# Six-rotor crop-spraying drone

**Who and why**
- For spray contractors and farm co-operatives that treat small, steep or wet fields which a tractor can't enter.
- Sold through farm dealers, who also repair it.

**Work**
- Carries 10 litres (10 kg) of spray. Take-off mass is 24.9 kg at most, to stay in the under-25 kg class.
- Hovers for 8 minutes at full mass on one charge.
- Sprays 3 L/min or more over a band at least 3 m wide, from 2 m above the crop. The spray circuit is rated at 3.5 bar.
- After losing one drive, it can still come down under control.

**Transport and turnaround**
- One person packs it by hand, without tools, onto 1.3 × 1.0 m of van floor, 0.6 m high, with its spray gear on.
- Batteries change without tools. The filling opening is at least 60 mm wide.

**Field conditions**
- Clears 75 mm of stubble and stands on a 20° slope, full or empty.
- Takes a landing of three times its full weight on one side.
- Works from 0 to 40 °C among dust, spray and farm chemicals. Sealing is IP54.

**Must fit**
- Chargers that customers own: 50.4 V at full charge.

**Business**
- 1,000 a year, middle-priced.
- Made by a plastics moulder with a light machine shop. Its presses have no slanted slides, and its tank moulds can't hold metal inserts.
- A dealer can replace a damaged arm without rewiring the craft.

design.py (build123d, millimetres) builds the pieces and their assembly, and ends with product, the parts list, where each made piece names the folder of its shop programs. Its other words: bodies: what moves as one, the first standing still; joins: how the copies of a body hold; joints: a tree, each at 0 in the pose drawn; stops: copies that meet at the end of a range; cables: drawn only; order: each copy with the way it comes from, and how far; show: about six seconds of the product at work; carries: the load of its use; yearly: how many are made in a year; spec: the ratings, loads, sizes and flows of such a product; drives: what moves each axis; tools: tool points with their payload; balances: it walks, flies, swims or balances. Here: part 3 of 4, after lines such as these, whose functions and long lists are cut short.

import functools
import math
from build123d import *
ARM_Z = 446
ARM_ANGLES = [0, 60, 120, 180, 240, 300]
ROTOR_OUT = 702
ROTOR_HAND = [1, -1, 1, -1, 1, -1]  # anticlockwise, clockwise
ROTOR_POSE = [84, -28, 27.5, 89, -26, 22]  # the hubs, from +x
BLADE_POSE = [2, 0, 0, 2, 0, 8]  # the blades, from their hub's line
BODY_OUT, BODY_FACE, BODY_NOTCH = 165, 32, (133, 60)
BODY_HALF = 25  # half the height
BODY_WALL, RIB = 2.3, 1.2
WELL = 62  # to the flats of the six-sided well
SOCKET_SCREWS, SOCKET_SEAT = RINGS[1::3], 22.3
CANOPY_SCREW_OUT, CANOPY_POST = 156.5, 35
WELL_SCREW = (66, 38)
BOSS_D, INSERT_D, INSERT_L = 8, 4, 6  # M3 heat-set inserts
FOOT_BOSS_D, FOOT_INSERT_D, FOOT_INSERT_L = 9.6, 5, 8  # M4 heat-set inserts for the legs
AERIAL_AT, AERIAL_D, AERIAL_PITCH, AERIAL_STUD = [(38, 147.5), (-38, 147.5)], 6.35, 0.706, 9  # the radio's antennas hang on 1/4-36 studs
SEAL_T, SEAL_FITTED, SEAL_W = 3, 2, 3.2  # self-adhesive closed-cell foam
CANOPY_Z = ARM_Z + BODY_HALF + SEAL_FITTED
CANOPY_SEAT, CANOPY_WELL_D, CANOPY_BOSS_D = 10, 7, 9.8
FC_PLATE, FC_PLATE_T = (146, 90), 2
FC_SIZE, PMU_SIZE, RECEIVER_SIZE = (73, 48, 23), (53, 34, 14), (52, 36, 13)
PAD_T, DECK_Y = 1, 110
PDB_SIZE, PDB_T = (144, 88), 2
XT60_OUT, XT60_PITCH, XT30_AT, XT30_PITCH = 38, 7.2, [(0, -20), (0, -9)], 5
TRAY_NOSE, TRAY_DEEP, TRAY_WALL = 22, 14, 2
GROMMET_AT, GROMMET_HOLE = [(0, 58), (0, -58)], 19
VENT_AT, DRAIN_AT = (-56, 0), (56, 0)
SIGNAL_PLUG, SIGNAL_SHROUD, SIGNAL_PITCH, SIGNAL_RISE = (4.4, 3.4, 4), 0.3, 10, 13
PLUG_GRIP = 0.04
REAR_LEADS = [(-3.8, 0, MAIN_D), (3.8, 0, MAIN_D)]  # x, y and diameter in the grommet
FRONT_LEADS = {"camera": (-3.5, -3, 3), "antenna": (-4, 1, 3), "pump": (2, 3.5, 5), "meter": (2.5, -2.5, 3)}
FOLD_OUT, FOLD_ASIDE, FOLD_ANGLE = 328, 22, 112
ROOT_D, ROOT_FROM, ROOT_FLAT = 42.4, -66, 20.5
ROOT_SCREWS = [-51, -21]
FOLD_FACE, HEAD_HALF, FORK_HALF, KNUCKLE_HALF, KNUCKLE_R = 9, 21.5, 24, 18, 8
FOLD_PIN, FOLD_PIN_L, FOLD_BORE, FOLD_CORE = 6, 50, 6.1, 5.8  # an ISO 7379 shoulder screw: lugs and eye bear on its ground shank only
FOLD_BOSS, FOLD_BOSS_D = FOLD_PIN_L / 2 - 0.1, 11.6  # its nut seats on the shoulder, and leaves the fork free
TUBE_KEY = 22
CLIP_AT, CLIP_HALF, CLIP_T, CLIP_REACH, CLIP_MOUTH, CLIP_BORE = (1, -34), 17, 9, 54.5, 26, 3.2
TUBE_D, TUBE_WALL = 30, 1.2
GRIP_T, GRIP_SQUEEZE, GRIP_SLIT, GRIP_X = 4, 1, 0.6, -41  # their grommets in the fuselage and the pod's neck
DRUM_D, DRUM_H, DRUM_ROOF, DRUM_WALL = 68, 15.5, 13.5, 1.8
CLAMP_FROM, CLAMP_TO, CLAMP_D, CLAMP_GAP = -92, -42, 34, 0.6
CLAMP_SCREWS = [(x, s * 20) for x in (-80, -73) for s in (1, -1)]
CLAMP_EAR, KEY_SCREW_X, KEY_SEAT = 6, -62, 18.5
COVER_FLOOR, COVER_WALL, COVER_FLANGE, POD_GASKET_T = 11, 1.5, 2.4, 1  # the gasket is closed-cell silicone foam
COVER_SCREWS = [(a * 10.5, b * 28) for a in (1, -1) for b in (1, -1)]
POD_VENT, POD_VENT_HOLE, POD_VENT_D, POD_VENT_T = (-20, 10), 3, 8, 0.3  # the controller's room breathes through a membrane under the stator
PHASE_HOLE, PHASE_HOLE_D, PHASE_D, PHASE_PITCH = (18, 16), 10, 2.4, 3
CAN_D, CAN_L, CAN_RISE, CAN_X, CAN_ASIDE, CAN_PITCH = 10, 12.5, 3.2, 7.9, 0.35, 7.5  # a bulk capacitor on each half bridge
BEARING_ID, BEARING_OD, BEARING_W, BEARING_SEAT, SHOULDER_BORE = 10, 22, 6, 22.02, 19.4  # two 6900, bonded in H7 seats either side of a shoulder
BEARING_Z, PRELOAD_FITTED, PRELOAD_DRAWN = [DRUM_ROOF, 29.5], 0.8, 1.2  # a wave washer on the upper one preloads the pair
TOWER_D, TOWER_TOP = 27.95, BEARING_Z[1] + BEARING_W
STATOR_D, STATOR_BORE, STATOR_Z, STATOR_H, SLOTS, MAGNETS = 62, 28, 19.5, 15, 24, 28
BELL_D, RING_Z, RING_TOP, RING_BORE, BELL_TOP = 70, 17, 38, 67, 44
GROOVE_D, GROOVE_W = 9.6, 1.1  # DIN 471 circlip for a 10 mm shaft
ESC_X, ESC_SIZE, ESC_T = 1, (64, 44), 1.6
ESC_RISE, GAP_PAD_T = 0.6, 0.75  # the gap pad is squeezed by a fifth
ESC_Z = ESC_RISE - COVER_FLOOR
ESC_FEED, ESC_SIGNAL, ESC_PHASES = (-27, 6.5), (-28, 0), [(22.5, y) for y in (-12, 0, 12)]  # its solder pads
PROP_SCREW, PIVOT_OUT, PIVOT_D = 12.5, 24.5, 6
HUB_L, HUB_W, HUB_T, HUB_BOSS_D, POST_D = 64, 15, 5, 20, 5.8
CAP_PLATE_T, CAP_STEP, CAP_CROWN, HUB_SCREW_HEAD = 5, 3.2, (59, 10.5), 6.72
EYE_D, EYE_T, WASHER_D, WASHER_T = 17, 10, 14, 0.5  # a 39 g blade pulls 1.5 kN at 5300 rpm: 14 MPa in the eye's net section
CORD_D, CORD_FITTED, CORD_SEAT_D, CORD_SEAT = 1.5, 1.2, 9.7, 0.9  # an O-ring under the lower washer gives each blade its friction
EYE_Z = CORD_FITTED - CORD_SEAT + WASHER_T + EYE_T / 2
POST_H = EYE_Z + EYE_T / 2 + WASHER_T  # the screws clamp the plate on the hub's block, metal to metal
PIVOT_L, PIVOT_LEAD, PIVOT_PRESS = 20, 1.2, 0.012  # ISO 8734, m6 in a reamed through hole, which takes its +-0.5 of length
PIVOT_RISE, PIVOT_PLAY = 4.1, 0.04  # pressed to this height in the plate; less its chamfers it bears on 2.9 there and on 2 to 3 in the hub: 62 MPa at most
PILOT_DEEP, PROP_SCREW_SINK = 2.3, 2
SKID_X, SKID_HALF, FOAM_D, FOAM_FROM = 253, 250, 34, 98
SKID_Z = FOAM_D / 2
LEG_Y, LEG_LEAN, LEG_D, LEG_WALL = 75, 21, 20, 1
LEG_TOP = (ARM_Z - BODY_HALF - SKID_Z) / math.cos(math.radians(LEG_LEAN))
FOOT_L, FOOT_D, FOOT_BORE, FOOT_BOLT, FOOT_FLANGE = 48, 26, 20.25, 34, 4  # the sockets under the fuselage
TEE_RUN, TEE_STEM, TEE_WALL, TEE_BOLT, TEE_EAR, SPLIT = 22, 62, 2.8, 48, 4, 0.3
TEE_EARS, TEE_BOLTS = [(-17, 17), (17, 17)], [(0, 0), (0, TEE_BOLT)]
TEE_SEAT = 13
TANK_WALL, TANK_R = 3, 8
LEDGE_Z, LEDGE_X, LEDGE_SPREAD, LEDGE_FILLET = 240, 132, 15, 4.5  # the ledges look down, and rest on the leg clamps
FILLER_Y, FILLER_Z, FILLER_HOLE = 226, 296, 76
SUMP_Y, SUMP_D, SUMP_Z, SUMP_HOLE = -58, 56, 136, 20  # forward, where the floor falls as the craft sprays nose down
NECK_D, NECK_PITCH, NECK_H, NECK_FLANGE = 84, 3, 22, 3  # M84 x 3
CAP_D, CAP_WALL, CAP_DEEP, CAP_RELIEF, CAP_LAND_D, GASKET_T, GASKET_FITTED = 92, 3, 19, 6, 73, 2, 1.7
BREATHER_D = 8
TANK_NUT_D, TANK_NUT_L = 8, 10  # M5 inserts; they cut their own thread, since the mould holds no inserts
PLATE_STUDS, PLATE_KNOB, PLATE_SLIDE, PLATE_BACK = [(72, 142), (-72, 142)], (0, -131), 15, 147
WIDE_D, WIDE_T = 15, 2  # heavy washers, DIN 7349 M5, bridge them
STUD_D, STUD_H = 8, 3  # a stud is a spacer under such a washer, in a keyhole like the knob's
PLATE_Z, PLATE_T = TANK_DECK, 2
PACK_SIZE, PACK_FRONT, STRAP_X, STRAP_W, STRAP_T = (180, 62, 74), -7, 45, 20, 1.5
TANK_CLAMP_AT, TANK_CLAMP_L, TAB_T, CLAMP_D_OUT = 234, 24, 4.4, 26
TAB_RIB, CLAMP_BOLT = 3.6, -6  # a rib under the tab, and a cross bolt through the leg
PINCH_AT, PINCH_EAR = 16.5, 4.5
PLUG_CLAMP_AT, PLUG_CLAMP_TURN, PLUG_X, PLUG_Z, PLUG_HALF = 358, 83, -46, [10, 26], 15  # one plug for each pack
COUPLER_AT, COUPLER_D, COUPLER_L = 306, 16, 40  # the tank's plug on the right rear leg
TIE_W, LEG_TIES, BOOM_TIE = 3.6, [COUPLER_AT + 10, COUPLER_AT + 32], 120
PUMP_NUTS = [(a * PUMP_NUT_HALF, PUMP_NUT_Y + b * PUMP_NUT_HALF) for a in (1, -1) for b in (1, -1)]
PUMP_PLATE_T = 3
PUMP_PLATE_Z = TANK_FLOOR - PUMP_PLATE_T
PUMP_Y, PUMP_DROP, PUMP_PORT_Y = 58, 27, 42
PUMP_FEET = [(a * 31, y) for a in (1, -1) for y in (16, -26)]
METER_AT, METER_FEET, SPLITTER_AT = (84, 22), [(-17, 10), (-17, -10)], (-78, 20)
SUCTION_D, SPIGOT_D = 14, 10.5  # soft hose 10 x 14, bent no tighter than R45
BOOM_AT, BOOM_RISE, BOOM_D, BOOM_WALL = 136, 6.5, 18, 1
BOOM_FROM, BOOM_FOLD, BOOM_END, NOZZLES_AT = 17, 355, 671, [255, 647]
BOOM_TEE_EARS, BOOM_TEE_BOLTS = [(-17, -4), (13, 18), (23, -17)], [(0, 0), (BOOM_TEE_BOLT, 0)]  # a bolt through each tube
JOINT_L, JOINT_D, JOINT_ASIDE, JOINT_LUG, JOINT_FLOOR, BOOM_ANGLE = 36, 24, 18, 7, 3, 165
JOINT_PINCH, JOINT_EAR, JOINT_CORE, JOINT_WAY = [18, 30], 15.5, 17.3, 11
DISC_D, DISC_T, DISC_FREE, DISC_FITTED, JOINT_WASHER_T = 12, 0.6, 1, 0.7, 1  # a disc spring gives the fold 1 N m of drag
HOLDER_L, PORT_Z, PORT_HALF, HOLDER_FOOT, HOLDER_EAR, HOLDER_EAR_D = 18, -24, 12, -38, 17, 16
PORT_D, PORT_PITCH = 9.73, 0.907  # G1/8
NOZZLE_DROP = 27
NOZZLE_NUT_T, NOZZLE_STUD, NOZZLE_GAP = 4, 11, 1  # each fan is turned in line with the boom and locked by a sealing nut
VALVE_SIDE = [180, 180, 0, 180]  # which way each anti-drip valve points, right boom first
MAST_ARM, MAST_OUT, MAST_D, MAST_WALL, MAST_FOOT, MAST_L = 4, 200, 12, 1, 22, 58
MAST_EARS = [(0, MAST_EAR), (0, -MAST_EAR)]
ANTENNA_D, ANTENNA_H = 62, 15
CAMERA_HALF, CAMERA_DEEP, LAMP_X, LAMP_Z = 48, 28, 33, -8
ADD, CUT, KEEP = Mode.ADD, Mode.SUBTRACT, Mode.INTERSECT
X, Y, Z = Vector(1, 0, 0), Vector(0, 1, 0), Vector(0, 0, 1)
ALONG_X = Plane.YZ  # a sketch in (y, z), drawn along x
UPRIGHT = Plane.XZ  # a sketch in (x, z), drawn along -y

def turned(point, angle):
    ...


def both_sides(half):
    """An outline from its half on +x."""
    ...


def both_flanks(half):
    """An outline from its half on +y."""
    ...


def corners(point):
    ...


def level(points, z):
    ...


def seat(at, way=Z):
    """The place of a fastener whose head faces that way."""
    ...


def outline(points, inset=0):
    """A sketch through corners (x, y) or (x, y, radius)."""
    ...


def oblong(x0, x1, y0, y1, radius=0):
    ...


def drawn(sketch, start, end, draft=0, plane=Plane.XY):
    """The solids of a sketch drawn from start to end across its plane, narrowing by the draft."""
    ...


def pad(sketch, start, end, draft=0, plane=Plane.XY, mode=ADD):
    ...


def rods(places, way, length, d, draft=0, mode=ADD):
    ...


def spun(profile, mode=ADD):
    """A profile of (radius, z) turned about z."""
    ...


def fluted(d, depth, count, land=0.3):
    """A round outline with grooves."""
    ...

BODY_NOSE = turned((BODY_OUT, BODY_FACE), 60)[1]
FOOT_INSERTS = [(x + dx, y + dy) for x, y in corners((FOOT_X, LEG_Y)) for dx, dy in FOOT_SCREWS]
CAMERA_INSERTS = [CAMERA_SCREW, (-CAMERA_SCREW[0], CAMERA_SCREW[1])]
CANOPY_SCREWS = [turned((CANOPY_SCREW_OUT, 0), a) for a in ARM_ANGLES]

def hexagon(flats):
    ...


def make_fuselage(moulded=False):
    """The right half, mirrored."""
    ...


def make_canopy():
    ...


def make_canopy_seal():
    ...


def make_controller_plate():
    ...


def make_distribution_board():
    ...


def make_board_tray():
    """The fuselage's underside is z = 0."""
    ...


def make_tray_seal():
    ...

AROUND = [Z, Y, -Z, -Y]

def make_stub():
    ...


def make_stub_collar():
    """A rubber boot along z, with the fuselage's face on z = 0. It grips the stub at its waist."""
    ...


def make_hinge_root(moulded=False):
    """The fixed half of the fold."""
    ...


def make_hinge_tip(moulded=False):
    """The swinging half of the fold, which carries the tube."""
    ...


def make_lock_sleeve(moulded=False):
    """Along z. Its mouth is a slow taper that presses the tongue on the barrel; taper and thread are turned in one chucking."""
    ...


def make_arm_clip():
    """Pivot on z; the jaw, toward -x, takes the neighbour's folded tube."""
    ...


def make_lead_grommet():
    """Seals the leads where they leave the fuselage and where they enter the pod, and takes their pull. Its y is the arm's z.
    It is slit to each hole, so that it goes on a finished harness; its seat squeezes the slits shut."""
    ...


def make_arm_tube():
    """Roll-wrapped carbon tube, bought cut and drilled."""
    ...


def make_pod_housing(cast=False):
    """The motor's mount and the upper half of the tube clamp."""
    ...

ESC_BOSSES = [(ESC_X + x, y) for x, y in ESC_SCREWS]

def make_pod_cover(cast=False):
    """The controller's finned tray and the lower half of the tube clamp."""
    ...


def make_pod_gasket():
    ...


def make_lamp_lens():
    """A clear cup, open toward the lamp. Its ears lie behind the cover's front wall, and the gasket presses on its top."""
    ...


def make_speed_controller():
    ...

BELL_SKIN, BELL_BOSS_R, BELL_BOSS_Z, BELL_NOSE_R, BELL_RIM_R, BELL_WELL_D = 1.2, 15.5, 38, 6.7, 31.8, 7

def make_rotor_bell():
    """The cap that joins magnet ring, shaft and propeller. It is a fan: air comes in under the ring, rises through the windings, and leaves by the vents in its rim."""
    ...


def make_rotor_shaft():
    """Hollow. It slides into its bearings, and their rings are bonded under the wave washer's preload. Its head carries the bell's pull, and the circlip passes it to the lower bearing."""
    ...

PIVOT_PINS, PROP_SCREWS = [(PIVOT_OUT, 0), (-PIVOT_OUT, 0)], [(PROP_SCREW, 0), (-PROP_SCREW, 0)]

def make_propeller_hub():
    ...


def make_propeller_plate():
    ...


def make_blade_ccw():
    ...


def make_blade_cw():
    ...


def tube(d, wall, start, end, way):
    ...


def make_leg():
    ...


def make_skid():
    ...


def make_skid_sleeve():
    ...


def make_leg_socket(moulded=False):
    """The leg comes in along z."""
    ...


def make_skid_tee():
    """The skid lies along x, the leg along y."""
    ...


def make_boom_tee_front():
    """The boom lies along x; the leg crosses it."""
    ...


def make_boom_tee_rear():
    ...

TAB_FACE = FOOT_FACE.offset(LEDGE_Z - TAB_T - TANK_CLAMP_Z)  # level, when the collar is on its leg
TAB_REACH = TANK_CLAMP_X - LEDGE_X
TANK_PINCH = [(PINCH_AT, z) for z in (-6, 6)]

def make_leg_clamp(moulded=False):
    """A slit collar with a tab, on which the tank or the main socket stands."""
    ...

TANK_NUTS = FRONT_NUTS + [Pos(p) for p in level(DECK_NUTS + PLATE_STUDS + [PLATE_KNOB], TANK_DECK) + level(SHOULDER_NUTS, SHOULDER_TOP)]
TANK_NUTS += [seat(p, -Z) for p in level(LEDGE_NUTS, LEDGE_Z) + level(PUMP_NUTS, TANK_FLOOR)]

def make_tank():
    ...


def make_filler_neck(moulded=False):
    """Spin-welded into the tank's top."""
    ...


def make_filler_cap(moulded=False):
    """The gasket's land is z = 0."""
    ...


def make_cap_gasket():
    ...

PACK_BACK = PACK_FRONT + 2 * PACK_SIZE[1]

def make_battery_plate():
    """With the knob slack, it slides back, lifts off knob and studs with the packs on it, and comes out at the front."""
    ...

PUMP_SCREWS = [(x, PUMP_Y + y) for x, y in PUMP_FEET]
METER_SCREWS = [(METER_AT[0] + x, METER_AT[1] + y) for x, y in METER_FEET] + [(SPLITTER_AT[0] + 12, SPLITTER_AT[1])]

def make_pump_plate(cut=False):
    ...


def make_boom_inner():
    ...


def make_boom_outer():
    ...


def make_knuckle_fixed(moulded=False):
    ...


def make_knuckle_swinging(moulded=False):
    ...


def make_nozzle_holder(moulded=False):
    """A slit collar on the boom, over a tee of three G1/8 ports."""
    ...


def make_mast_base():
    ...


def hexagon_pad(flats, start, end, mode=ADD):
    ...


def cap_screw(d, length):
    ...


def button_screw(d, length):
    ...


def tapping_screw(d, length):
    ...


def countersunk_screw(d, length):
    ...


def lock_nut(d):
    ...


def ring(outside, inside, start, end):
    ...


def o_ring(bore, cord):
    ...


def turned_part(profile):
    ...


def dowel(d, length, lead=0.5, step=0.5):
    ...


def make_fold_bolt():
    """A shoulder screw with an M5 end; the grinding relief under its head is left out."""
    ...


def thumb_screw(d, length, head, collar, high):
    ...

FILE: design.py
def make_circlip():
    inner = GROOVE_D / 2
    with BuildPart() as clip:
        with BuildSketch():
            with Locations((0, 0.36)):
                Circle(inner + 1.44)
            with Locations((-2.7, -2.9), (2.7, -2.9)):
                Rectangle(3, 8, align=(Align.CENTER, Align.MAX))
            Circle(inner + 3.3, mode=KEEP)
            Circle(inner, mode=CUT)
            Rectangle(2.4, 12, align=(Align.CENTER, Align.MAX), mode=CUT)
            with Locations((-2.7, -6), (2.7, -6)):
                Circle(0.75, mode=CUT)
        extrude(amount=1)
    return clip.part

def make_tank_nut():
    """A self-tapping insert, screwed in flush; its cutting slot is left out."""
    r = TANK_NUT_D / 2
    return turned_part([(2.5, 0), (r, 0), (r, -TANK_NUT_L), (2.5, -TANK_NUT_L)])


def make_disc_spring():
    """Drawn free; its nut presses it to DISC_FITTED."""
    return turned_part([(DISC_D / 2, 0), (DISC_D / 2, DISC_T), (2.1, DISC_FREE), (2.1, DISC_FREE - DISC_T)])


def make_wave_washer():
    """Three waves, about z = 0."""
    thick = 0.2
    wave = lambda r: Edge.make_spline([(*turned((r, 0), a), (PRELOAD_DRAWN - thick) / 2 * math.cos(math.radians(3 * a)) - thick / 2) for a in range(0, 360, 20)], periodic=True)
    with BuildPart() as washer:
        add(Solid.extrude(Face.make_surface_from_curves(wave(BEARING_ID / 2 + 0.1), wave(BELL_NOSE_R)), Z * thick))
    return washer.part


def thin_nut(flats, d, high):
    with BuildPart() as nut:
        hexagon_pad(flats, 0, high)
        rods([(0, 0, 0)], Z, high, d, mode=CUT)
    return nut.part


def tube_plug(d, wall):
    r, inside = d / 2, d / 2 - wall + 0.04
    return turned_part([(0, 3), (r - 1.2, 3), (r, 1.8), (r, 0), (inside, 0), (inside, -10), (inside - 1, -11), (inside - 1.6, -11), (inside - 1.6, 0), (0, 0)])


def membrane_grommet(leads):
    """Its membrane is pierced for each lead, and closes round it."""
    r = GROMMET_HOLE / 2
    with BuildPart() as grommet:
        spun([(0, 0), (r - 1.5, 0), (r - 1.5, -2), (r + 2.5, -2), (r + 2.5, 0), (r, 0), (r, TRAY_WALL), (r + 2.5, TRAY_WALL), (r + 2.5, TRAY_WALL + 2), (r - 1.5, TRAY_WALL + 2), (r - 1.5, TRAY_WALL), (0, TRAY_WALL)])
        for x, y, d in leads:
            rods([(x, y, 0)], Z, TRAY_WALL, d, mode=CUT)
    return grommet.part


def cable_tie(tube_d, bundle_d, apart):
    """Round a tube on z, and a bundle beside it toward +x."""
    def loop(more):
        a, b = tube_d / 2 + more, bundle_d / 2 + more
        x, y = turned((1, 0), math.degrees(math.acos((a - b) / apart)))
        return Circle(a) + Pos(apart, 0) * Circle(b) + outline(both_flanks([(a * x, a * y), (apart + b * x, b * y)]))

    with BuildPart() as tie:
        with BuildSketch():
            add(loop(1))
            add(loop(0), mode=CUT)
        extrude(amount=TIE_W / 2, both=True)
        pad(oblong(apart + bundle_d / 2 + 0.2, apart + bundle_d / 2 + 4.6, -3, 3, 0.8), -3.1, 3.1)
    return tie.part


def snap_valve(wall):
    """A vent or valve that snaps into a wall, whose outside is z = 0."""
    r = BREATHER_D / 2
    return turned_part([(0, 4.5), (5.5, 4.5), (7, 3), (7, 0), (r, 0), (r, -wall), (r + 0.7, -wall), (r - 1, -wall - 4), (0, -wall - 4)])


def make_push_in_fitting():
    """G1/8 for 8 mm hose."""
    with BuildPart() as fitting:
        spun([(3, -6), (PORT_D / 2, -6), (PORT_D / 2, 0), (6.9, 0), (6.9, 18.5), (5, 18.5), (5, 19.6), (6, 19.6), (6, 21), (4.1, 21), (4.1, 2.5), (3, 2.5)])
        pad(outline(hexagon(7)) - outline(hexagon(5)), 0, 5)
    return fitting.part


def make_blanking_plug():
    with BuildPart() as plug:
        spun([(0, -6), (PORT_D / 2, -6), (PORT_D / 2, 0), (7, 0), (7, 2.5), (0, 2.5)])
        hexagon_pad(5, -2, 2.5, CUT)
    return plug.part


# ---------------------------------------------------------------- bought units


def make_stator_stack():
    tooth = outline(both_flanks([(18, 1.4), (29.6, 1.4), (30, 3), (STATOR_D / 2 - 0.2, 3.2), (STATOR_D / 2 - 0.04, 1)]))
    with BuildPart() as stack:
        tube(39, (39 - STATOR_BORE) / 2, 0, STATOR_H, Z)
        pad([Rot(0, 0, 360 / SLOTS * k) * tooth for k in range(SLOTS)], 0, STATOR_H)
    return stack.part


def make_stator_windings():
    coil = oblong(-2.55, 2.55, -2.6, STATOR_H + 2.6, 2.2) - oblong(-1.4, 1.4, 0, STATOR_H)
    with BuildPart() as windings:
        add([Rot(0, 0, 360 / SLOTS * k) * drawn(coil, 20.3, 29.3, plane=ALONG_X)[0] for k in range(SLOTS)])
        tube(43, 1.8, -2.2, -0.6, Z)  # the joints between the coils
    return windings.part


def make_phase_seal():
    """Fills the hole round the three phase leads."""
    with BuildPart() as seal:
        rods([(0, 0, 0)], Z, DRUM_H - DRUM_ROOF, PHASE_HOLE_D, 3)
        rods([(k * PHASE_PITCH, 0, 0) for k in (-1, 0, 1)], Z, DRUM_H - DRUM_ROOF, PHASE_D, mode=CUT)
    return seal.part


def make_bulk_capacitor():
    """Lies along -x over a gate driver; its legs are formed down to their pads at x = 0 on the board, z = 0."""
    axis, end = CAN_RISE + CAN_D / 2, -2.9
    with BuildPart() as can:
        rods([(end, 0, axis)], -X, CAN_L, CAN_D)
        for s in (1, -1):
            leg = [(end - 1, axis + 0.3), (0.3, axis + 0.3), (0.3, 0.6), (1.2, 0.6), (1.2, 0), (-0.3, 0), (-0.3, axis - 0.3), (end - 1, axis - 0.3)]
            pad(outline(leg), s * CAN_PITCH / 2 - 0.3, s * CAN_PITCH / 2 + 0.3, plane=UPRIGHT)
    return can.part


def make_magnet_ring():
    magnet = oblong(STATOR_D / 2 + 0.5, RING_BORE / 2 + 0.1, -2.9, 2.9)
    with BuildPart() as rotor:
        tube(BELL_D, (BELL_D - RING_BORE) / 2, RING_Z, RING_TOP, Z)
        pad([Rot(0, 0, 360 / MAGNETS * k) * magnet for k in range(MAGNETS)], STATOR_Z - 0.5, STATOR_Z + STATOR_H + 0.5)
    return rotor.part


def block(length, width, high, radius=1):
    with BuildPart() as part:
        pad(oblong(-length / 2, length / 2, -width / 2, width / 2, radius), 0, high)
    return part.part


def module(size, ribs=0, sockets=()):
    """A cased unit with a row of sockets in each end."""
    length, width, high = size
    with BuildPart() as case:
        pad(oblong(-length / 2, length / 2, -width / 2, width / 2, 3), 0, high)
        chamfer(case.faces().sort_by(Axis.Z)[-1].edges(), 1.5)
        pad([oblong(s * length / 2 - 4, s * length / 2 + 4, 6 - width / 2, width / 2 - 6) for s in (1, -1)], 3, high - 4, mode=CUT)
        if ribs:
            pad([oblong(x - 2, x + 2, s * width / 2 - 6, s * width / 2 + 6, 1.9) for s in (1, -1) for x in (-24, -8, 8, 24)], high - 1.2, high, mode=CUT)
        for at in sockets:
            add(at * drawn(xt_outline(*SIGNAL_PLUG[:2], SIGNAL_SHROUD), SIGNAL_PLUG[2] / 2, SIGNAL_PLUG[2])[0], mode=CUT)
    return case.part


def xt_outline(length, width, inset=0):
    """Two corners are cut off, so that the plug goes in one way only."""
    return outline(both_sides([(width / 2, -length / 2), (width / 2, length / 2 - width / 3), (width / 6, length / 2)]), inset)


def xt_socket(length, width, high):
    with BuildPart() as socket:
        pad(xt_outline(length, width), 0, high)
        pad(xt_outline(length, width, 0.8), high / 2, high, mode=CUT)
    return socket.part


def xt_plug(length, width, high, shroud=0.8):
    with BuildPart() as plug:
        pad(xt_outline(length, width, shroud - PLUG_GRIP / 2), high / 2, high)
        pad(xt_outline(length, width), high, high * 1.7)
    return plug.part


def make_main_socket():
    """Two keyed sockets in one holder, which links them in series."""
    with BuildPart() as socket:
        pad(oblong(-6, 6, -21, 21, 3), 0, 9)
        pad(oblong(-22, 2, -PLUG_HALF, PLUG_HALF, 2), 0, PLUG_Z[1] + 7)
        for z in PLUG_Z:
            add(Pos(0, 0, z) * drawn(plug_nose(), -22, -12, plane=ALONG_X)[0], mode=CUT)
        rods([(0, s * LEDGE_SPREAD, 0) for s in (1, -1)], Z, 8, 5, mode=CUT)
    return socket.part


def plug_nose():
    return Rot(0, 0, 90) * xt_outline(2 * PLUG_HALF - 4, 10)


def make_main_plug():
    with BuildPart() as plug:
        pad(plug_nose(), -22, -12, plane=ALONG_X)
        pad(oblong(PLUG_X, -22, -PLUG_HALF, PLUG_HALF, 2), -7, 7)
    return plug.part


def make_tank_socket():
    """Its mouth is z = 0, and looks down the leg."""
    r = COUPLER_D / 2
    return turned_part([(0, 8), (r - 2.5, 8), (r - 2.5, 0), (r, 0), (r, COUPLER_L - 4), (r - 2, COUPLER_L), (0, COUPLER_L)])


def make_tank_plug():
    r = COUPLER_D / 2
    with BuildPart() as plug:
        spun([(0, 8), (r - 2.5, 8), (r - 2.5, 0), (r - 1, 0), (r - 1, 8 - COUPLER_L), (r - 2, 4 - COUPLER_L), (0, 4 - COUPLER_L)])
        pad(fluted(COUPLER_D - 0.4, 0.5, 12), -12, 0)  # the locking ring
    return plug.part


def make_radio_antenna():
    """A whip that hangs from its stud; the sealing shoulder is z = 0."""
    with BuildPart() as whip:
        spun([(0, AERIAL_STUD), (AERIAL_D / 2, AERIAL_STUD), (AERIAL_D / 2, 0), (5, 0), (5, -30), (4, -34), (3.2, -104, 2), (0, -104)])
    return whip.part


def make_battery_pack():
    with BuildPart() as pack:
        Box(*PACK_SIZE, align=(Align.CENTER, Align.CENTER, Align.MIN))
        fillet(pack.edges(), 4)
    return pack.part


def make_strap():
    """Hook-and-loop webbing round both packs and under the plate."""
    inside = oblong(PACK_FRONT, PACK_BACK, 0, PLATE_T + PACK_SIZE[2], 0.1)
    with BuildPart() as strap:
        pad(oblong(PACK_FRONT - STRAP_T, PACK_BACK + STRAP_T, -STRAP_T, PLATE_T + PACK_SIZE[2] + STRAP_T, STRAP_T) - inside, -STRAP_W / 2, STRAP_W / 2, plane=ALONG_X)
    return strap.part


def make_pump_case():
    """Hangs from z = 0; the diaphragm head is at +y, its inlet at +x."""
    axis = -PUMP_DROP
    with BuildPart() as pump:
        rods([(0, -61, axis)], Y, 52, 50)
        rods([(0, -9, axis)], Y, 30, 46)
        pad(oblong(-24, 24, 21, 62, 5), axis - 24, axis + 24)
        pad(oblong(-37, 37, -33, 23, 5), -3, 0)
        pad(oblong(-14, 14, -30, 21), -8, -3)
        rods([(38, PUMP_PORT_Y, axis)], -X, 15, SPIGOT_D)
        rods([(-38, PUMP_PORT_Y, axis)], X, 15, 6.5)
        rods([(-38, PUMP_PORT_Y, axis)], X, 76, 4.5, mode=CUT)
        rods([(0, -56, axis)], Y, 30, 42, mode=CUT)
        rods([(0, -61, axis)], Y, 85, 8.1, mode=CUT)
        rods(level(PUMP_FEET, -3), Z, 3, 4.5, mode=CUT)
    return pump.part


def make_pump_rotor():
    with BuildPart() as rotor:
        rods([(0, -55.9, -PUMP_DROP)], Y, 29.8, 41)
        rods([(0, -60, -PUMP_DROP)], Y, 83.9, 8)
    return rotor.part


METER_DROP, METER_HALF = 22, 32


def make_flow_meter():
    with BuildPart() as meter:
        pad(oblong(-23, 7, -16, 16, 6), -3, 0)
        rods([(0, 0, -3)], -Z, 28, 28)
        rods([(0, -METER_HALF, -METER_DROP)], Y, 2 * METER_HALF, SPIGOT_D)
        rods([(0, -METER_HALF, -METER_DROP)], Y, 2 * METER_HALF, 7, mode=CUT)
        rods(level(METER_FEET, -3), Z, 3, 4.5, mode=CUT)
    return meter.part


SPLITTER_DROP, SPLITTER_HALF = 12, 22


def make_splitter():
    """A push-in tee with a mounting eye; its stem points to -x."""
    with BuildPart() as tee:
        pad(oblong(-4, 17, -5, 5, 3), -3, 0)
        rods([(0, 0, -2)], -Z, 6, 8)
        for way in (Y, -Y, -X):
            rods([(0, 0, -SPLITTER_DROP)], way, SPLITTER_HALF, 14.5)
        for way in (Y, -Y, -X):
            rods([(0, 0, -SPLITTER_DROP)], way, SPLITTER_HALF, 8.2, mode=CUT)
        rods([(12, 0, -3)], Z, 3, 4.5, mode=CUT)
    return tee.part


OUTLET_D, OUTLET_PITCH, OUTLET_T, ELBOW_DROP, ELBOW_REACH = 13.16, 1.337, 8, 17.5, 30  # G1/4


def make_outlet_boss():
    """A spin-weld fitting; the tank's skin is z = 0."""
    r, hole_r = OUTLET_D / 2, SUMP_HOLE / 2 - 0.05
    return turned_part([(r, -OUTLET_T), (12, -OUTLET_T), (12, -3), (16, -3), (16, 0), (hole_r, 0), (hole_r, TANK_WALL), (r, TANK_WALL)])


def make_outlet_elbow():
    """A swivel elbow with a hose tail."""
    with BuildPart() as elbow:
        hexagon_pad(16, 0, 5.5)
        spun([(0, -7), (OUTLET_D / 2, -7), (OUTLET_D / 2, 5.5), (8, 5.5), (8, ELBOW_DROP + 6, 1), (6, ELBOW_DROP + 8), (0, ELBOW_DROP + 8)])
        rods([(0, 0, ELBOW_DROP)], X, ELBOW_REACH, SPIGOT_D)
        rods([(0, 0, -7)], Z, ELBOW_DROP + 11.2, 8.4, mode=CUT)
        rods([(0, 0, ELBOW_DROP)], X, ELBOW_REACH, 8.2, mode=CUT)
    return elbow.part


def make_strainer():
    """A mesh basket that hangs on the step inside the filler neck."""
    with BuildPart() as basket:
        spun([(0, -55), (28, -55), (35.6, 0), (35.9, 1), (37.5, 4), (37.5, 5), (36, 5), (34.6, 1), (27, -54), (0, -54)])
        pad([Rot(0, 0, 45 * k) * oblong(8, 24, -1, 1) for k in range(8)], -55, -54, mode=CUT)
    return basket.part


def make_nozzle_body():
    """Its stud stands on z = 0. The diaphragm valve on its side stops the drip."""
    slant = Vector(*turned((1, 0), -18))
    way, root = Vector(slant.X, 0, slant.Y), Vector(0, 0, -11)
    with BuildPart() as body:
        spun([(0, NOZZLE_STUD), (PORT_D / 2, NOZZLE_STUD), (PORT_D / 2, 0), (8.5, 0), (8.5, -NOZZLE_DROP + 4), (7, -NOZZLE_DROP + 4), (7, -NOZZLE_DROP - 6), (0, -NOZZLE_DROP - 6)])
        rods([root], way, 21, 16)
        pad(fluted(24, 1.2, 8), 19, 28, plane=Plane(origin=root, z_dir=way))
        rods([root + way * 28], way, 10, 16, 4)
        rods([(0, 0, NOZZLE_STUD)], -Z, NOZZLE_STUD + NOZZLE_DROP + 6, 5, mode=CUT)
    return body.part


def make_nozzle_cap():
    """A winged bayonet cap with its flat-fan tip."""
    with BuildPart() as cap:
        spun([(7, 3), (12.5, 3), (12.5, -8), (9, -12), (5, -12), (4, -17), (0.6, -17), (0.6, -14), (2.5, -12), (2.5, -6), (7, -6)])
        pad([outline([(s * 11, 1), (s * 21, -6, 2), (s * 21, -12, 2), (s * 8, -11)]) for s in (1, -1)], -1.5, 1.5, plane=ALONG_X)
    return cap.part


def make_antenna():
    """Its socket sits on the mast's top, z = 0."""
    r = ANTENNA_D / 2
    return turned_part([(0, 0), (MAST_D / 2 + 0.03, 0), (MAST_D / 2 + 0.03, -10), (8.5, -10), (8.5, 0), (r - 4, 1), (r, 4, 3), (r, 11, 4), (r - 7, ANTENNA_H, 10), (0, ANTENNA_H + 1)])


def make_camera():
    """Its back is y = 0, against the nose; its foot lies under the fuselage."""
    front, top = -CAMERA_DEEP, 9
    with BuildPart() as camera:
        pad(oblong(-CAMERA_HALF, CAMERA_HALF, -21, 3, 10), 0, CAMERA_DEEP, 4, UPRIGHT)
        pad(outline(both_sides([(37, -2), (37, 3, 4), (27, top, 6)])), 0, CAMERA_DEEP - 3, plane=UPRIGHT)
        pad(outline(both_sides([(CAMERA_HALF + 6, 0), (CAMERA_HALF + 6, -3), (CAMERA_HALF - 6, -16)])), -11, -7)
        pad(oblong(-20, 20, front + 7, -4, 1.5), top, top - 0.6, mode=CUT)  # the sunk panel on its hood
        pad(oblong(-24, 24, -14, 0), -BODY_HALF - 3, -18)
        pad(oblong(-24, 24, -1, 17, 3), -BODY_HALF - 3, -BODY_HALF)
        rods([(0, front, LAMP_Z)], -Y, 7, 16, 8)
        rods([(s * LAMP_X, front, LAMP_Z) for s in (1, -1)], Y, 2, 15, mode=CUT)
        rods([(x, y + BODY_NOSE, -BODY_HALF - 3) for x, y in CAMERA_INSERTS], Z, 3, 3.4, mode=CUT)
    return camera.part


def make_headlamp():
    return turned_part([(0, -2), (7.5, -2), (7.5, 0), (5, 1.4, 6), (0, 2)])


# ---------------------------------------------------------------- where everything sits

BODY = Pos(0, 0, ARM_Z)
ARMS = [Rot(0, 0, a) * BODY for a in ARM_ANGLES]
FOLDS = [arm * Pos(FOLD_OUT, 0, 0) for arm in ARMS]
PODS = [arm * Pos(ROTOR_OUT, 0, 0) for arm in ARMS]
ROTORS = [pod * Rot(0, 0, pose - a) for pod, pose, a in zip(PODS, ROTOR_POSE, ARM_ANGLES)]
PIVOTS = [rotor * Rot(0, 0, a) * Pos(PIVOT_OUT, 0, BELL_TOP + HUB_T) for rotor in ROTORS for a in (0, 180)]
BLADES = [pivot * Pos(0, 0, EYE_Z) * Rot(0, 0, BLADE_POSE[k // 2]) for k, pivot in enumerate(PIVOTS)]
SKIDS = [Rot(0, 0, a) * Pos(SKID_X, 0, SKID_Z) * Rot(0, -LEG_LEAN, 0) for a in (0, 180)]
LEGS = [skid * Pos(0, y, 0) for skid in SKIDS for y in (-LEG_Y, LEG_Y)]  # right front, right rear, left rear, left front
TEES = [leg * Plane(origin=(0, 0, 0), x_dir=Y * s, z_dir=X * s).location for leg in LEGS for s in (1, -1)]
CLAMPS = [leg * Pos(0, 0, TANK_CLAMP_AT) for leg in LEGS] + [LEGS[2] * Pos(0, 0, PLUG_CLAMP_AT) * Rot(0, 0, PLUG_CLAMP_TURN)]
BOOMS = [Pos((LEGS[leg] * Pos(0, 0, BOOM_AT)).position) * Rot(0, 0, a) * Rot(0, -BOOM_RISE, 0) for leg, a in ((0, 0), (3, 180))]
BOOM_TEES = [boom * UPRIGHT.location for boom in BOOMS]
KNUCKLES = [boom * Pos(BOOM_FOLD, 0, 0) for boom in BOOMS]
HOLDERS = [boom * Pos(x, 0, 0) for boom in BOOMS for x in NOZZLES_AT]
NOZZLES = [holder * Pos(0, 0, HOLDER_FOOT - NOZZLE_NUT_T - NOZZLE_GAP) for holder in HOLDERS]
MAST = ARMS[MAST_ARM] * Pos(MAST_OUT, 0, 0)
BELLY = Pos(0, 0, ARM_Z - BODY_HALF)
CAMERA = BODY * Pos(0, -BODY_NOSE, 0)
MAIN_PLUG = CLAMPS[4] * TAB_FACE.location * Pos(-TAB_REACH, 0, TAB_T)
PUMP, METER, SPLITTER = [Pos(*p, PUMP_PLATE_Z) for p in ((0, PUMP_Y), METER_AT, SPLITTER_AT)]
ELBOW = Pos(0, SUMP_Y, SUMP_Z - OUTLET_T) * Rot(180, 0, 0)
FILLER = Pos(0, FILLER_Y, FILLER_Z)
FC_Z, DECK_Z = ARM_Z + BODY_HALF + FC_PLATE_T, ARM_Z + BODY_HALF
AVIONICS = [Pos(0, 0, FC_Z), Pos(0, -DECK_Y, DECK_Z), Pos(0, DECK_Y, DECK_Z)]
XT60S = [BELLY * Rot(0, 0, a) * Pos(XT60_OUT, 0, 0) for a in ARM_ANGLES]
XT30S = [BELLY * Pos(x, y, 0) * Rot(0, 0, 90) for x, y in XT30_AT]
XT60, XT30 = (15.6, 8.2, 15), (10.2, 5.2, 10)
COUPLER = LEGS[1] * Pos(0, -(LEG_D + COUPLER_D) / 2, COUPLER_AT)
FC_END = FC_SIZE[0] / 2 - 4
SIGNAL_PLACES = [(math.copysign(1, x), SIGNAL_PITCH * round(y)) for x, y in (turned((1, 0), a) for a in ARM_ANGLES)]  # end and row of each arm's socket in the flight controller
SIGNAL_SOCKETS = [Plane(origin=(end * (FC_END - SIGNAL_PLUG[2]), row, SIGNAL_RISE), x_dir=Z, z_dir=X * end).location for end, row in SIGNAL_PLACES]
HOSE_TIES = [boom * Pos(BOOM_TIE, 0, 0) * Rot(a, 0, 0) * Rot(0, 90, 0) for boom, a in zip(BOOMS, (45, -45))]


def each(frames, spots):
    return [frame * spot for frame in frames for spot in spots]


def seats(points, z, way=Z):
    return [seat(p, way) for p in level(points, z)]


def pinch(points, s, flats=X):
    """Seats on either face of a pair of ears, from points (x, z)."""
    return [Plane(origin=(x, s * PINCH_EAR, z), x_dir=flats, z_dir=Y * s).location for x, z in points]


ROOT_SEATS = [seat(X * x + w * ROOT_FLAT, w) for x in ROOT_SCREWS for w in AROUND]
KNUCKLE_PINCH = [(side * x, -JOINT_EAR) for side in (-1, 1) for x in JOINT_PINCH]
TAB_SEATS = [TAB_FACE.location * seat((-TAB_REACH, s * LEDGE_SPREAD, 0), -Z) for s in (1, -1)]
TAB_SCREWS = each(TAB_SEATS, [Pos(0, 0, WIDE_T)])
PORTS = [seat((s * PORT_HALF, 0, PORT_Z), X * s) for s in (-1, 1)]

places = {
    "Fuselage": [BODY],
    "Body insert": each([BODY], seats(CANOPY_SCREWS, CANOPY_POST) + seats(corners(WELL_SCREW), BODY_HALF) + seats(CAMERA_INSERTS, -BODY_HALF, -Z)),
    "Leg insert": each([BODY], seats(FOOT_INSERTS, -BODY_HALF, -Z)),
    "Canopy seal": [Pos(0, 0, DECK_Z)],
    "Canopy": [Pos(0, 0, CANOPY_Z)],
    "Canopy screw": seats(CANOPY_SCREWS, CANOPY_Z + CANOPY_SEAT),
    "Controller plate": [Pos(0, 0, DECK_Z)],
    "Controller plate screw": seats(corners(WELL_SCREW), FC_Z),
    "Foam pad": AVIONICS,
    "Flight controller": [AVIONICS[0] * Pos(0, 0, PAD_T)],
    "Power module": [AVIONICS[1] * Pos(0, 0, PAD_T)],
    "Receiver": [AVIONICS[2] * Pos(0, 0, PAD_T)],
    "Signal plug": each([AVIONICS[0] * Pos(0, 0, PAD_T)], SIGNAL_SOCKETS),
    "Radio antenna": each([BODY], seats(AERIAL_AT, -BODY_WALL / 2)),
    "Radio antenna nut": each([BODY], seats(AERIAL_AT, BODY_WALL / 2)),
    "Distribution board": [BELLY * Pos(0, 0, -PDB_T)],
    "XT60 socket": XT60S,
    "XT60 plug": XT60S,
    "XT30 socket": XT30S,
    "XT30 plug": XT30S,
    "Board tray": [BELLY],
    "Tray seal": [BELLY * Pos(0, 0, -SEAL_FITTED)],
    "Bay vent": each([BELLY], seats([VENT_AT], -TRAY_DEEP, -Z)),
    "Drain valve": each([BELLY], seats([DRAIN_AT], -TRAY_DEEP, -Z)),
    "Rear grommet": [BELLY * Pos(*GROMMET_AT[0], -TRAY_DEEP)],
    "Front grommet": [BELLY * Pos(*GROMMET_AT[1], -TRAY_DEEP)],
    "Tray screw": each([BELLY], seats(corners(WELL_SCREW), -PDB_T - TRAY_WALL, -Z)),
    "Camera": [CAMERA],
    "Headlamp": each([CAMERA], [seat((s * LAMP_X, -CAMERA_DEEP, LAMP_Z), -Y) for s in (1, -1)]),
    "Camera screw": each([BELLY], seats(CAMERA_INSERTS, -3, -Z)),
    "Stub": ARMS,
    "Stub collar": each(ARMS, [Pos(BODY_OUT, 0, 0) * Rot(0, 90, 0)]),
    "Stub screw": each(ARMS, [seat(X * out + w * SOCKET_SEAT, w) for out in SOCKET_SCREWS for w in (Z, -Z)]),
    "Hinge root": FOLDS,
    "Root screw": each(FOLDS, ROOT_SEATS),
    "Arm clip": each(FOLDS, [Pos(*CLIP_AT, 0)]),
    "Clip bolt": each(FOLDS, seats([CLIP_AT], HEAD_HALF)),
    "Clip nut": each(FOLDS, seats([CLIP_AT], -HEAD_HALF, -Z)),
    "Fold bolt": each(FOLDS, seats([(0, FOLD_ASIDE)], FOLD_BOSS)),
    "Fold washer": each(FOLDS, seats([(0, FOLD_ASIDE)], FOLD_BOSS - FOLD_PIN_L, -Z)),
    "Fold nut": each(FOLDS, seats([(0, FOLD_ASIDE)], FOLD_BOSS - FOLD_PIN_L - 1, -Z)),
    "Hinge tip": FOLDS,
    "Arm tube": FOLDS,
    "Lead grommet": each(ARMS, [ALONG_X.offset(x).location for x in (WELL, ROTOR_OUT + GRIP_X)]),
    "Tube key": each(FOLDS, [seat((TUBE_KEY, TUBE_D / 2 - TUBE_WALL - 0.2, 0), Y)]),
    "Lock sleeve": each(FOLDS, [Rot(0, 90, 0)]),
    "Pod housing": PODS,
    "Pod cover": PODS,
    "Pod gasket": each(PODS, [Pos(0, 0, -CLAMP_GAP)]),
    "Lamp lens": PODS,
    "Thermal pad": each(PODS, [Pos(ESC_X, 0, -COVER_FLOOR)]),
    "Speed controller": each(PODS, [Pos(ESC_X, 0, ESC_Z)]),
    "Bulk capacitor": each(PODS, [Pos(ESC_X + CAN_X, y + CAN_ASIDE, ESC_Z + ESC_T) for _, y in ESC_PHASES]),
    "Phase seal": each(PODS, [Pos(*PHASE_HOLE, DRUM_ROOF)]),
    "Pod vent": each(PODS, [Pos(*POD_VENT, DRUM_H)]),
    "Controller screw": each(PODS, seats(ESC_BOSSES, ESC_Z + ESC_T)),
    "Clamp screw": each(PODS, seats(CLAMP_SCREWS, CLAMP_EAR)),
    "Cover screw": each(PODS, seats(COVER_SCREWS, -COVER_FLANGE, -Z)),
    "Pod key screw": each(PODS, seats([(KEY_SCREW_X, 0)], KEY_SEAT)),
    "Bearing outer ring": each(PODS, [Pos(0, 0, z) for z in BEARING_Z]),
    "Bearing inner ring": each(PODS, [Pos(0, 0, z) for z in BEARING_Z]),
    "Preload washer": each(ROTORS, [Pos(0, 0, TOWER_TOP + PRELOAD_FITTED / 2)]),
    "Stator stack": each(PODS, [Pos(0, 0, STATOR_Z)]),
    "Stator windings": each(PODS, [Pos(0, 0, STATOR_Z)]),
    "Magnet ring": ROTORS,
    "Rotor bell": ROTORS,
    "Rotor shaft": ROTORS,
    "Circlip": each(ROTORS, [Pos(0, 0, BEARING_Z[0] - 1)]),
    "Propeller hub": each(ROTORS, [Pos(0, 0, BELL_TOP)]),
    "Blade pin": each(PIVOTS, [Pos(0, 0, POST_H + PIVOT_RISE - PIVOT_L)]),
    "Blade washer": each(PIVOTS, [Pos(0, 0, z) for z in (CORD_FITTED - CORD_SEAT, POST_H - WASHER_T)]),
    "Friction ring": each(PIVOTS, [Pos(0, 0, CORD_FITTED / 2 - CORD_SEAT)]),
    "Blade CCW": [at for k, at in enumerate(BLADES) if ROTOR_HAND[k // 2] > 0],
    "Blade CW": [at for k, at in enumerate(BLADES) if ROTOR_HAND[k // 2] < 0],
    "Propeller plate": each(ROTORS, [Pos(0, 0, BELL_TOP + HUB_T + POST_H)]),
    "Hub screw": each(ROTORS, [Pos(0, 0, BELL_TOP + HUB_T + POST_H + CAP_PLATE_T)]),
    "Propeller screw": each(ROTORS, seats(PROP_SCREWS, BELL_TOP + HUB_T + POST_H + CAP_PLATE_T - PROP_SCREW_SINK)),
    "Leg socket": each(LEGS, [Pos(0, 0, LEG_TOP)]),
    "Socket screw": each([BELLY], seats(FOOT_INSERTS, -FOOT_FLANGE, -Z)),
    "Leg": LEGS,
    "Leg bolt": each(LEGS, [seat((0, -FOOT_D / 2, LEG_TOP - FOOT_BOLT), -Y), seat((0, CLAMP_D_OUT / 2, TANK_CLAMP_AT + CLAMP_BOLT), Y)]),
    "Leg nut": each(LEGS, [seat((0, FOOT_D / 2, LEG_TOP - FOOT_BOLT), Y), seat((0, -CLAMP_D_OUT / 2, TANK_CLAMP_AT + CLAMP_BOLT), -Y)]),
    "Skid": SKIDS,
    "Skid tee": TEES,
    "Tee bolt": each(TEES[::2], seats(TEE_BOLTS, TEE_SEAT)) + each(BOOM_TEES, seats(BOOM_TEE_BOLTS, TEE_SEAT)),
    "Tee bolt nut": each(TEES[::2], seats(TEE_BOLTS, -TEE_SEAT, -Z)) + each(BOOM_TEES, seats(BOOM_TEE_BOLTS, -TEE_SEAT, -Z)),
    "Ear screw": each(TEES[::2], seats(TEE_EARS, TEE_EAR)) + each(BOOM_TEES, seats(BOOM_TEE_EARS, TEE_EAR)),
    "Ear nut": each(TEES[::2], seats(TEE_EARS, -TEE_EAR, -Z)) + each(BOOM_TEES, seats(BOOM_TEE_EARS, -TEE_EAR, -Z)),
    "Skid sleeve": each(SKIDS, [seat((0, s * FOAM_FROM, 0), Y * s) for s in (-1, 1)]),
    "Skid plug": each(SKIDS, [seat((0, s * SKID_HALF, 0), Y * s) for s in (-1, 1)]),
    "Leg clamp": CLAMPS,

    "Pinch screw": each(CLAMPS, pinch(TANK_PINCH, 1)) + each(KNUCKLES, pinch(KNUCKLE_PINCH, 1)) + each(HOLDERS, pinch([(0, HOLDER_EAR)], 1, Z)),
    "Pinch nut": each(CLAMPS, pinch(TANK_PINCH, -1)) + each(KNUCKLES, pinch(KNUCKLE_PINCH, -1)) + each(HOLDERS, pinch([(0, HOLDER_EAR)], -1, Z)),
    "Tank": [Location()],
    "Tank insert": TANK_NUTS,
    "Wide washer": each(CLAMPS, TAB_SEATS) + seats(PLATE_STUDS, PLATE_Z + STUD_H),
    "Tank screw": each(CLAMPS[:4], TAB_SCREWS),
    "Filler neck": [FILLER],
    "Strainer": [FILLER],
    "Filler cap": [FILLER * Pos(0, 0, NECK_H + GASKET_FITTED)],
    "Cap gasket": [FILLER * Pos(0, 0, NECK_H + GASKET_FITTED - GASKET_T)],
    "Breather": [FILLER * Pos(0, 0, NECK_H + GASKET_FITTED + CAP_WALL)],
    "Outlet boss": [Pos(0, SUMP_Y, SUMP_Z)],
    "Outlet elbow": [ELBOW],
    "Battery plate": [Pos(0, 0, PLATE_Z)],
    "Plate screw": seats(PUMP_NUTS, PUMP_PLATE_Z, -Z),
    "Stud spacer": seats(PLATE_STUDS, PLATE_Z),
    "Stud screw": seats(PLATE_STUDS, PLATE_Z + STUD_H + WIDE_T),
    "Plate knob": seats([PLATE_KNOB], PLATE_Z + PLATE_T),
    "Battery pack": [Pos(0, PACK_FRONT + PACK_SIZE[1] * (k + 0.5), PLATE_Z + PLATE_T) for k in (0, 1)],  # under the fuselage
    "Battery strap": [Pos(s * STRAP_X, 0, PLATE_Z) for s in (1, -1)],
    "Main socket": [MAIN_PLUG],
    "Main plug": [MAIN_PLUG * Pos(0, 0, z) for z in PLUG_Z],
    "Main socket screw": each(CLAMPS[4:], TAB_SCREWS),
    "Tank socket": [COUPLER],
    "Tank plug": [COUPLER],
    "Pump plate": [Pos(0, 0, PUMP_PLATE_Z)],
    "Pump case": [PUMP],
    "Pump rotor": [PUMP],
    "Flow meter": [METER],
    "Hose tee": [SPLITTER],
    "Pump screw": seats(PUMP_SCREWS + METER_SCREWS, PUMP_PLATE_Z + PUMP_PLATE_T),
    "Pump nut": seats(PUMP_SCREWS + METER_SCREWS, PUMP_PLATE_Z - 3, -Z),
    "Suction clip": [METER * seat((0, s * (METER_HALF - 12), -METER_DROP), Y * s) for s in (1, -1)] + [PUMP * seat((28, PUMP_PORT_Y, -PUMP_DROP), X), ELBOW * seat((ELBOW_REACH - 12, 0, ELBOW_DROP), X)],
    "Pressure clip": [PUMP * seat((-28, PUMP_PORT_Y, -PUMP_DROP), -X)],
    "Lead tie": [LEGS[1] * Pos(0, 0, t) * Rot(0, 0, -90) for t in LEG_TIES],
    "Hose tie": HOSE_TIES,
    "Boom tee front": BOOM_TEES,
    "Boom tee rear": BOOM_TEES,
    "Inner boom": BOOMS,
    "Outer boom": BOOMS,
    "Boom plug": each(BOOMS, [seat((BOOM_END, 0, 0), X)]),
    "Fixed knuckle": KNUCKLES,
    "Swinging knuckle": KNUCKLES,
    "Knuckle insert": each(KNUCKLES, seats([(0, -JOINT_ASIDE)], -JOINT_LUG, -Z)),
    "Knuckle bolt": each(KNUCKLES, seats([(0, JOINT_ASIDE)], JOINT_LUG + JOINT_WASHER_T)),
    "Knuckle washer": each(KNUCKLES, [seat((0, JOINT_ASIDE, s * JOINT_LUG), Z * s) for s in (1, -1)]),
    "Disc spring": each(KNUCKLES, seats([(0, JOINT_ASIDE)], -JOINT_LUG - JOINT_WASHER_T, -Z)),
    "Knuckle nut": each(KNUCKLES, seats([(0, JOINT_ASIDE)], -JOINT_LUG - JOINT_WASHER_T - DISC_FITTED, -Z)),
    "Knuckle lock": each(KNUCKLES, seats([(0, -JOINT_ASIDE)], JOINT_LUG)),
    "Nozzle holder": HOLDERS,
    "Hose fitting": each(HOLDERS, PORTS[:1]) + each(HOLDERS[::2], PORTS[1:]),
    "Blanking plug": each(HOLDERS[1::2], PORTS[1:]),
    "Nozzle nut": each(HOLDERS, [seat((0, 0, HOLDER_FOOT), -Z)]),
    "Nozzle body": [at * Rot(0, 0, a) for at, a in zip(NOZZLES, VALVE_SIDE)],
    "Nozzle cap": each(NOZZLES, [Pos(0, 0, -NOZZLE_DROP)]),
    "Mast base": [MAST],
    "Mast strap": [MAST * Rot(180, 0, 0)],
    "Mast screw": each([MAST], seats(MAST_EARS, TEE_EAR + 0.5)),
    "Mast nut": each([MAST], seats(MAST_EARS, -TEE_EAR - 0.5, -Z)),
    "Mast": [MAST * Pos(0, 0, MAST_FOOT)],
    "Antenna": [MAST * Pos(0, 0, MAST_FOOT + MAST_L)],
}


def copies(piece, where):
    return [at * piece for at in where]


if __name__ == "__main__":
    assembly = Compound(children=[
        *copies(make_fuselage(), places["Fuselage"]),  # Fuselage
        *copies(ring(INSERT_D, 3, -INSERT_L, 0), places["Body insert"]),  # Body insert
        *copies(ring(FOOT_INSERT_D, 4, -FOOT_INSERT_L, 0), places["Leg insert"]),  # Leg insert
        *copies(make_canopy_seal(), places["Canopy seal"]),  # Canopy seal
        *copies(make_canopy(), places["Canopy"]),  # Canopy
        *copies(button_screw(3, 8), places["Canopy screw"]),  # Canopy screw
        *copies(make_controller_plate(), places["Controller plate"]),  # Controller plate
        *copies(button_screw(3, 8), places["Controller plate screw"]),  # Controller plate screw
        *copies(block(44, 28, PAD_T), places["Foam pad"]),  # Foam pad
        *copies(module(FC_SIZE, True, SIGNAL_SOCKETS), places["Flight controller"]),  # Flight controller
        *copies(module(PMU_SIZE), places["Power module"]),  # Power module
        *copies(module(RECEIVER_SIZE), places["Receiver"]),  # Receiver
        *copies(xt_plug(*SIGNAL_PLUG, SIGNAL_SHROUD), places["Signal plug"]),  # Signal plug
        *copies(make_radio_antenna(), places["Radio antenna"]),  # Radio antenna
        *copies(thin_nut(8, AERIAL_D, 2.4), places["Radio antenna nut"]),  # Radio antenna nut
        *copies(make_distribution_board(), places["Distribution board"]),  # Distribution board
        *copies(xt_socket(*XT60), places["XT60 socket"]),  # XT60 socket
        *copies(xt_plug(*XT60), places["XT60 plug"]),  # XT60 plug
        *copies(xt_socket(*XT30), places["XT30 socket"]),  # XT30 socket
        *copies(xt_plug(*XT30), places["XT30 plug"]),  # XT30 plug
        *copies(make_board_tray(), places["Board tray"]),  # Board tray
        *copies(make_tray_seal(), places["Tray seal"]),  # Tray seal
        *copies(snap_valve(TRAY_WALL), places["Bay vent"]),  # Bay vent
        *copies(snap_valve(TRAY_WALL), places["Drain valve"]),  # Drain valve
        *copies(membrane_grommet(REAR_LEADS), places["Rear grommet"]),  # Rear grommet
        *copies(membrane_grommet(FRONT_LEADS.values()), places["Front grommet"]),  # Front grommet
        *copies(tapping_screw(2.9, 13), places["Tray screw"]),  # Tray screw
        *copies(make_camera(), places["Camera"]),  # Camera
        *copies(make_headlamp(), places["Headlamp"]),  # Headlamp
        *copies(button_screw(3, 8), places["Camera screw"]),  # Camera screw
        *copies(make_stub(), places["Stub"]),  # Stub
        *copies(make_stub_collar(), places["Stub collar"]),  # Stub collar
        *copies(cap_screw(3, 8), places["Stub screw"]),  # Stub screw
        *copies(make_hinge_root(), places["Hinge root"]),  # Hinge root
        *copies(button_screw(3, 6), places["Root screw"]),  # Root screw
        *copies(make_arm_clip(), places["Arm clip"]),  # Arm clip
        *copies(cap_screw(3, 50), places["Clip bolt"]),  # Clip bolt
        *copies(lock_nut(3), places["Clip nut"]),  # Clip nut
        *copies(make_fold_bolt(), places["Fold bolt"]),  # Fold bolt
        *copies(ring(10, 5.3, 0, 1), places["Fold washer"]),  # Fold washer
        *copies(lock_nut(5), places["Fold nut"]),  # Fold nut
        *copies(make_hinge_tip(), places["Hinge tip"]),  # Hinge tip
        *copies(make_arm_tube(), places["Arm tube"]),  # Arm tube
        *copies(make_lead_grommet(), places["Lead grommet"]),  # Lead grommet
        *copies(dowel(4, 6), places["Tube key"]),  # Tube key
        *copies(make_lock_sleeve(), places["Lock sleeve"]),  # Lock sleeve
        *copies(make_pod_housing(), places["Pod housing"]),  # Pod housing
        *copies(make_pod_cover(), places["Pod cover"]),  # Pod cover
        *copies(make_pod_gasket(), places["Pod gasket"]),  # Pod gasket
        *copies(make_lamp_lens(), places["Lamp lens"]),  # Lamp lens
        *copies(block(48, 40, GAP_PAD_T), places["Thermal pad"]),  # Thermal pad
        *copies(make_speed_controller(), places["Speed controller"]),  # Speed controller
        *copies(make_bulk_capacitor(), places["Bulk capacitor"]),  # Bulk capacitor
        *copies(make_phase_seal(), places["Phase seal"]),  # Phase seal
        *copies(turned_part([(0, 0), (POD_VENT_D / 2, 0), (POD_VENT_D / 2, POD_VENT_T), (0, POD_VENT_T)]), places["Pod vent"]),  # Pod vent
        *copies(cap_screw(2.5, 6), places["Controller screw"]),  # Controller screw
        *copies(cap_screw(3, 12), places["Clamp screw"]),  # Clamp screw
        *copies(cap_screw(3, 8), places["Cover screw"]),  # Cover screw
        *copies(button_screw(4, 6), places["Pod key screw"]),  # Pod key screw
        *copies(ring(BEARING_OD, 14.4, 0, BEARING_W), places["Bearing outer ring"]),  # Bearing outer ring
        *copies(ring(13.8, BEARING_ID, 0, BEARING_W), places["Bearing inner ring"]),  # Bearing inner ring
        *copies(make_wave_washer(), places["Preload washer"]),  # Preload washer
        *copies(make_stator_stack(), places["Stator stack"]),  # Stator stack
        *copies(make_stator_windings(), places["Stator windings"]),  # Stator windings
        *copies(make_magnet_ring(), places["Magnet ring"]),  # Magnet ring
        *copies(make_rotor_bell(), places["Rotor bell"]),  # Rotor bell
        *copies(make_rotor_shaft(), places["Rotor shaft"]),  # Rotor shaft
        *copies(make_circlip(), places["Circlip"]),  # Circlip
        *copies(make_propeller_hub(), places["Propeller hub"]),  # Propeller hub
        *copies(dowel(PIVOT_D + PIVOT_PRESS, PIVOT_L, PIVOT_LEAD, 0.3), places["Blade pin"]),  # Blade pin
        *copies(ring(WASHER_D, PIVOT_D + 0.2, 0, WASHER_T), places["Blade washer"]),  # Blade washer
        *copies(o_ring(PIVOT_D, CORD_D), places["Friction ring"]),  # Friction ring
        *copies(make_blade_ccw(), places["Blade CCW"]),  # Blade CCW
        *copies(make_blade_cw(), places["Blade CW"]),  # Blade CW
        *copies(make_propeller_plate(), places["Propeller plate"]),  # Propeller plate
        *copies(countersunk_screw(3, 12), places["Hub screw"]),  # Hub screw
        *copies(button_screw(3, 25), places["Propeller screw"]),  # Propeller screw
        *copies(make_leg_socket(), places["Leg socket"]),  # Leg socket
        *copies(cap_screw(4, 12), places["Socket screw"]),  # Socket screw
        *copies(make_leg(), places["Leg"]),  # Leg
        *copies(cap_screw(3, 35), places["Leg bolt"]),  # Leg bolt
        *copies(lock_nut(3), places["Leg nut"]),  # Leg nut
        *copies(make_skid(), places["Skid"]),  # Skid
        *copies(make_skid_tee(), places["Skid tee"]),  # Skid tee
        *copies(cap_screw(3, 35), places["Tee bolt"]),  # Tee bolt
        *copies(lock_nut(3), places["Tee bolt nut"]),  # Tee bolt nut
        *copies(cap_screw(3, 14), places["Ear screw"]),  # Ear screw
        *copies(lock_nut(3), places["Ear nut"]),  # Ear nut
        *copies(make_skid_sleeve(), places["Skid sleeve"]),  # Skid sleeve
        *copies(tube_plug(LEG_D, LEG_WALL), places["Skid plug"]),  # Skid plug
        *copies(make_leg_clamp(), places["Leg clamp"]),  # Leg clamp
        *copies(cap_screw(3, 14), places["Pinch screw"]),  # Pinch screw
        *copies(lock_nut(3), places["Pinch nut"]),  # Pinch nut
        *copies(make_tank(), places["Tank"]),  # Tank
        *copies(make_tank_nut(), places["Tank insert"]),  # Tank insert
        *copies(ring(WIDE_D, 5.3, 0, WIDE_T), places["Wide washer"]),  # Wide washer
        *copies(cap_screw(5, 14), places["Tank screw"]),  # Tank screw
        *copies(make_filler_neck(), places["Filler neck"]),  # Filler neck
        *copies(make_strainer(), places["Strainer"]),  # Strainer
        *copies(make_filler_cap(), places["Filler cap"]),  # Filler cap
        *copies(make_cap_gasket(), places["Cap gasket"]),  # Cap gasket
        *copies(snap_valve(CAP_WALL - 0.5), places["Breather"]),  # Breather
        *copies(make_outlet_boss(), places["Outlet boss"]),  # Outlet boss
        *copies(make_outlet_elbow(), places["Outlet elbow"]),  # Outlet elbow
        *copies(make_battery_plate(), places["Battery plate"]),  # Battery plate
        *copies(button_screw(5, 10), places["Plate screw"]),  # Plate screw
        *copies(ring(STUD_D, 5.2, 0, STUD_H), places["Stud spacer"]),  # Stud spacer
        *copies(button_screw(5, 12), places["Stud screw"]),  # Stud screw
        *copies(thumb_screw(5, 8, 14, 10, 14), places["Plate knob"]),  # Plate knob
        *copies(make_battery_pack(), places["Battery pack"]),  # Battery pack
        *copies(make_strap(), places["Battery strap"]),  # Battery strap
        *copies(make_main_socket(), places["Main socket"]),  # Main socket
        *copies(make_main_plug(), places["Main plug"]),  # Main plug
        *copies(button_screw(5, 12), places["Main socket screw"]),  # Main socket screw
        *copies(make_tank_socket(), places["Tank socket"]),  # Tank socket
        *copies(make_tank_plug(), places["Tank plug"]),  # Tank plug
        *copies(make_pump_plate(), places["Pump plate"]),  # Pump plate
        *copies(make_pump_case(), places["Pump case"]),  # Pump case
        *copies(make_pump_rotor(), places["Pump rotor"]),  # Pump rotor
        *copies(make_flow_meter(), places["Flow meter"]),  # Flow meter
        *copies(make_splitter(), places["Hose tee"]),  # Hose tee
        *copies(countersunk_screw(4, 16), places["Pump screw"]),  # Pump screw
        *copies(lock_nut(4), places["Pump nut"]),  # Pump nut
        *copies(ring(SUCTION_D + 1.2, SUCTION_D, 0, 7), places["Suction clip"]),  # Suction clip
        *copies(ring(9, 8, 0, 5), places["Pressure clip"]),  # Pressure clip
        *copies(cable_tie(LEG_D, COUPLER_D, (LEG_D + COUPLER_D) / 2), places["Lead tie"]),  # Lead tie
        *copies(cable_tie(BOOM_D, 8, BOOM_D / 2 + 4), places["Hose tie"]),  # Hose tie
        *copies(make_boom_tee_front(), places["Boom tee front"]),  # Boom tee front
        *copies(make_boom_tee_rear(), places["Boom tee rear"]),  # Boom tee rear
        *copies(make_boom_inner(), places["Inner boom"]),  # Inner boom
        *copies(make_boom_outer(), places["Outer boom"]),  # Outer boom
        *copies(tube_plug(BOOM_D, BOOM_WALL), places["Boom plug"]),  # Boom plug
        *copies(make_knuckle_fixed(), places["Fixed knuckle"]),  # Fixed knuckle
        *copies(make_knuckle_swinging(), places["Swinging knuckle"]),  # Swinging knuckle
        *copies(ring(5, 4, -6, 0), places["Knuckle insert"]),  # Knuckle insert
        *copies(button_screw(4, 25), places["Knuckle bolt"]),  # Knuckle bolt
        *copies(ring(DISC_D, 4.3, 0, JOINT_WASHER_T), places["Knuckle washer"]),  # Knuckle washer
        *copies(make_disc_spring(), places["Disc spring"]),  # Disc spring
        *copies(lock_nut(4), places["Knuckle nut"]),  # Knuckle nut
        *copies(thumb_screw(4, 14, 20, 8, 6), places["Knuckle lock"]),  # Knuckle lock
        *copies(make_nozzle_holder(), places["Nozzle holder"]),  # Nozzle holder
        *copies(make_push_in_fitting(), places["Hose fitting"]),  # Hose fitting
        *copies(make_blanking_plug(), places["Blanking plug"]),  # Blanking plug
        *copies(thin_nut(14, PORT_D, NOZZLE_NUT_T), places["Nozzle nut"]),  # Nozzle nut
        *copies(make_nozzle_body(), places["Nozzle body"]),  # Nozzle body
        *copies(make_nozzle_cap(), places["Nozzle cap"]),  # Nozzle cap
        *copies(make_mast_base(), places["Mast base"]),  # Mast base
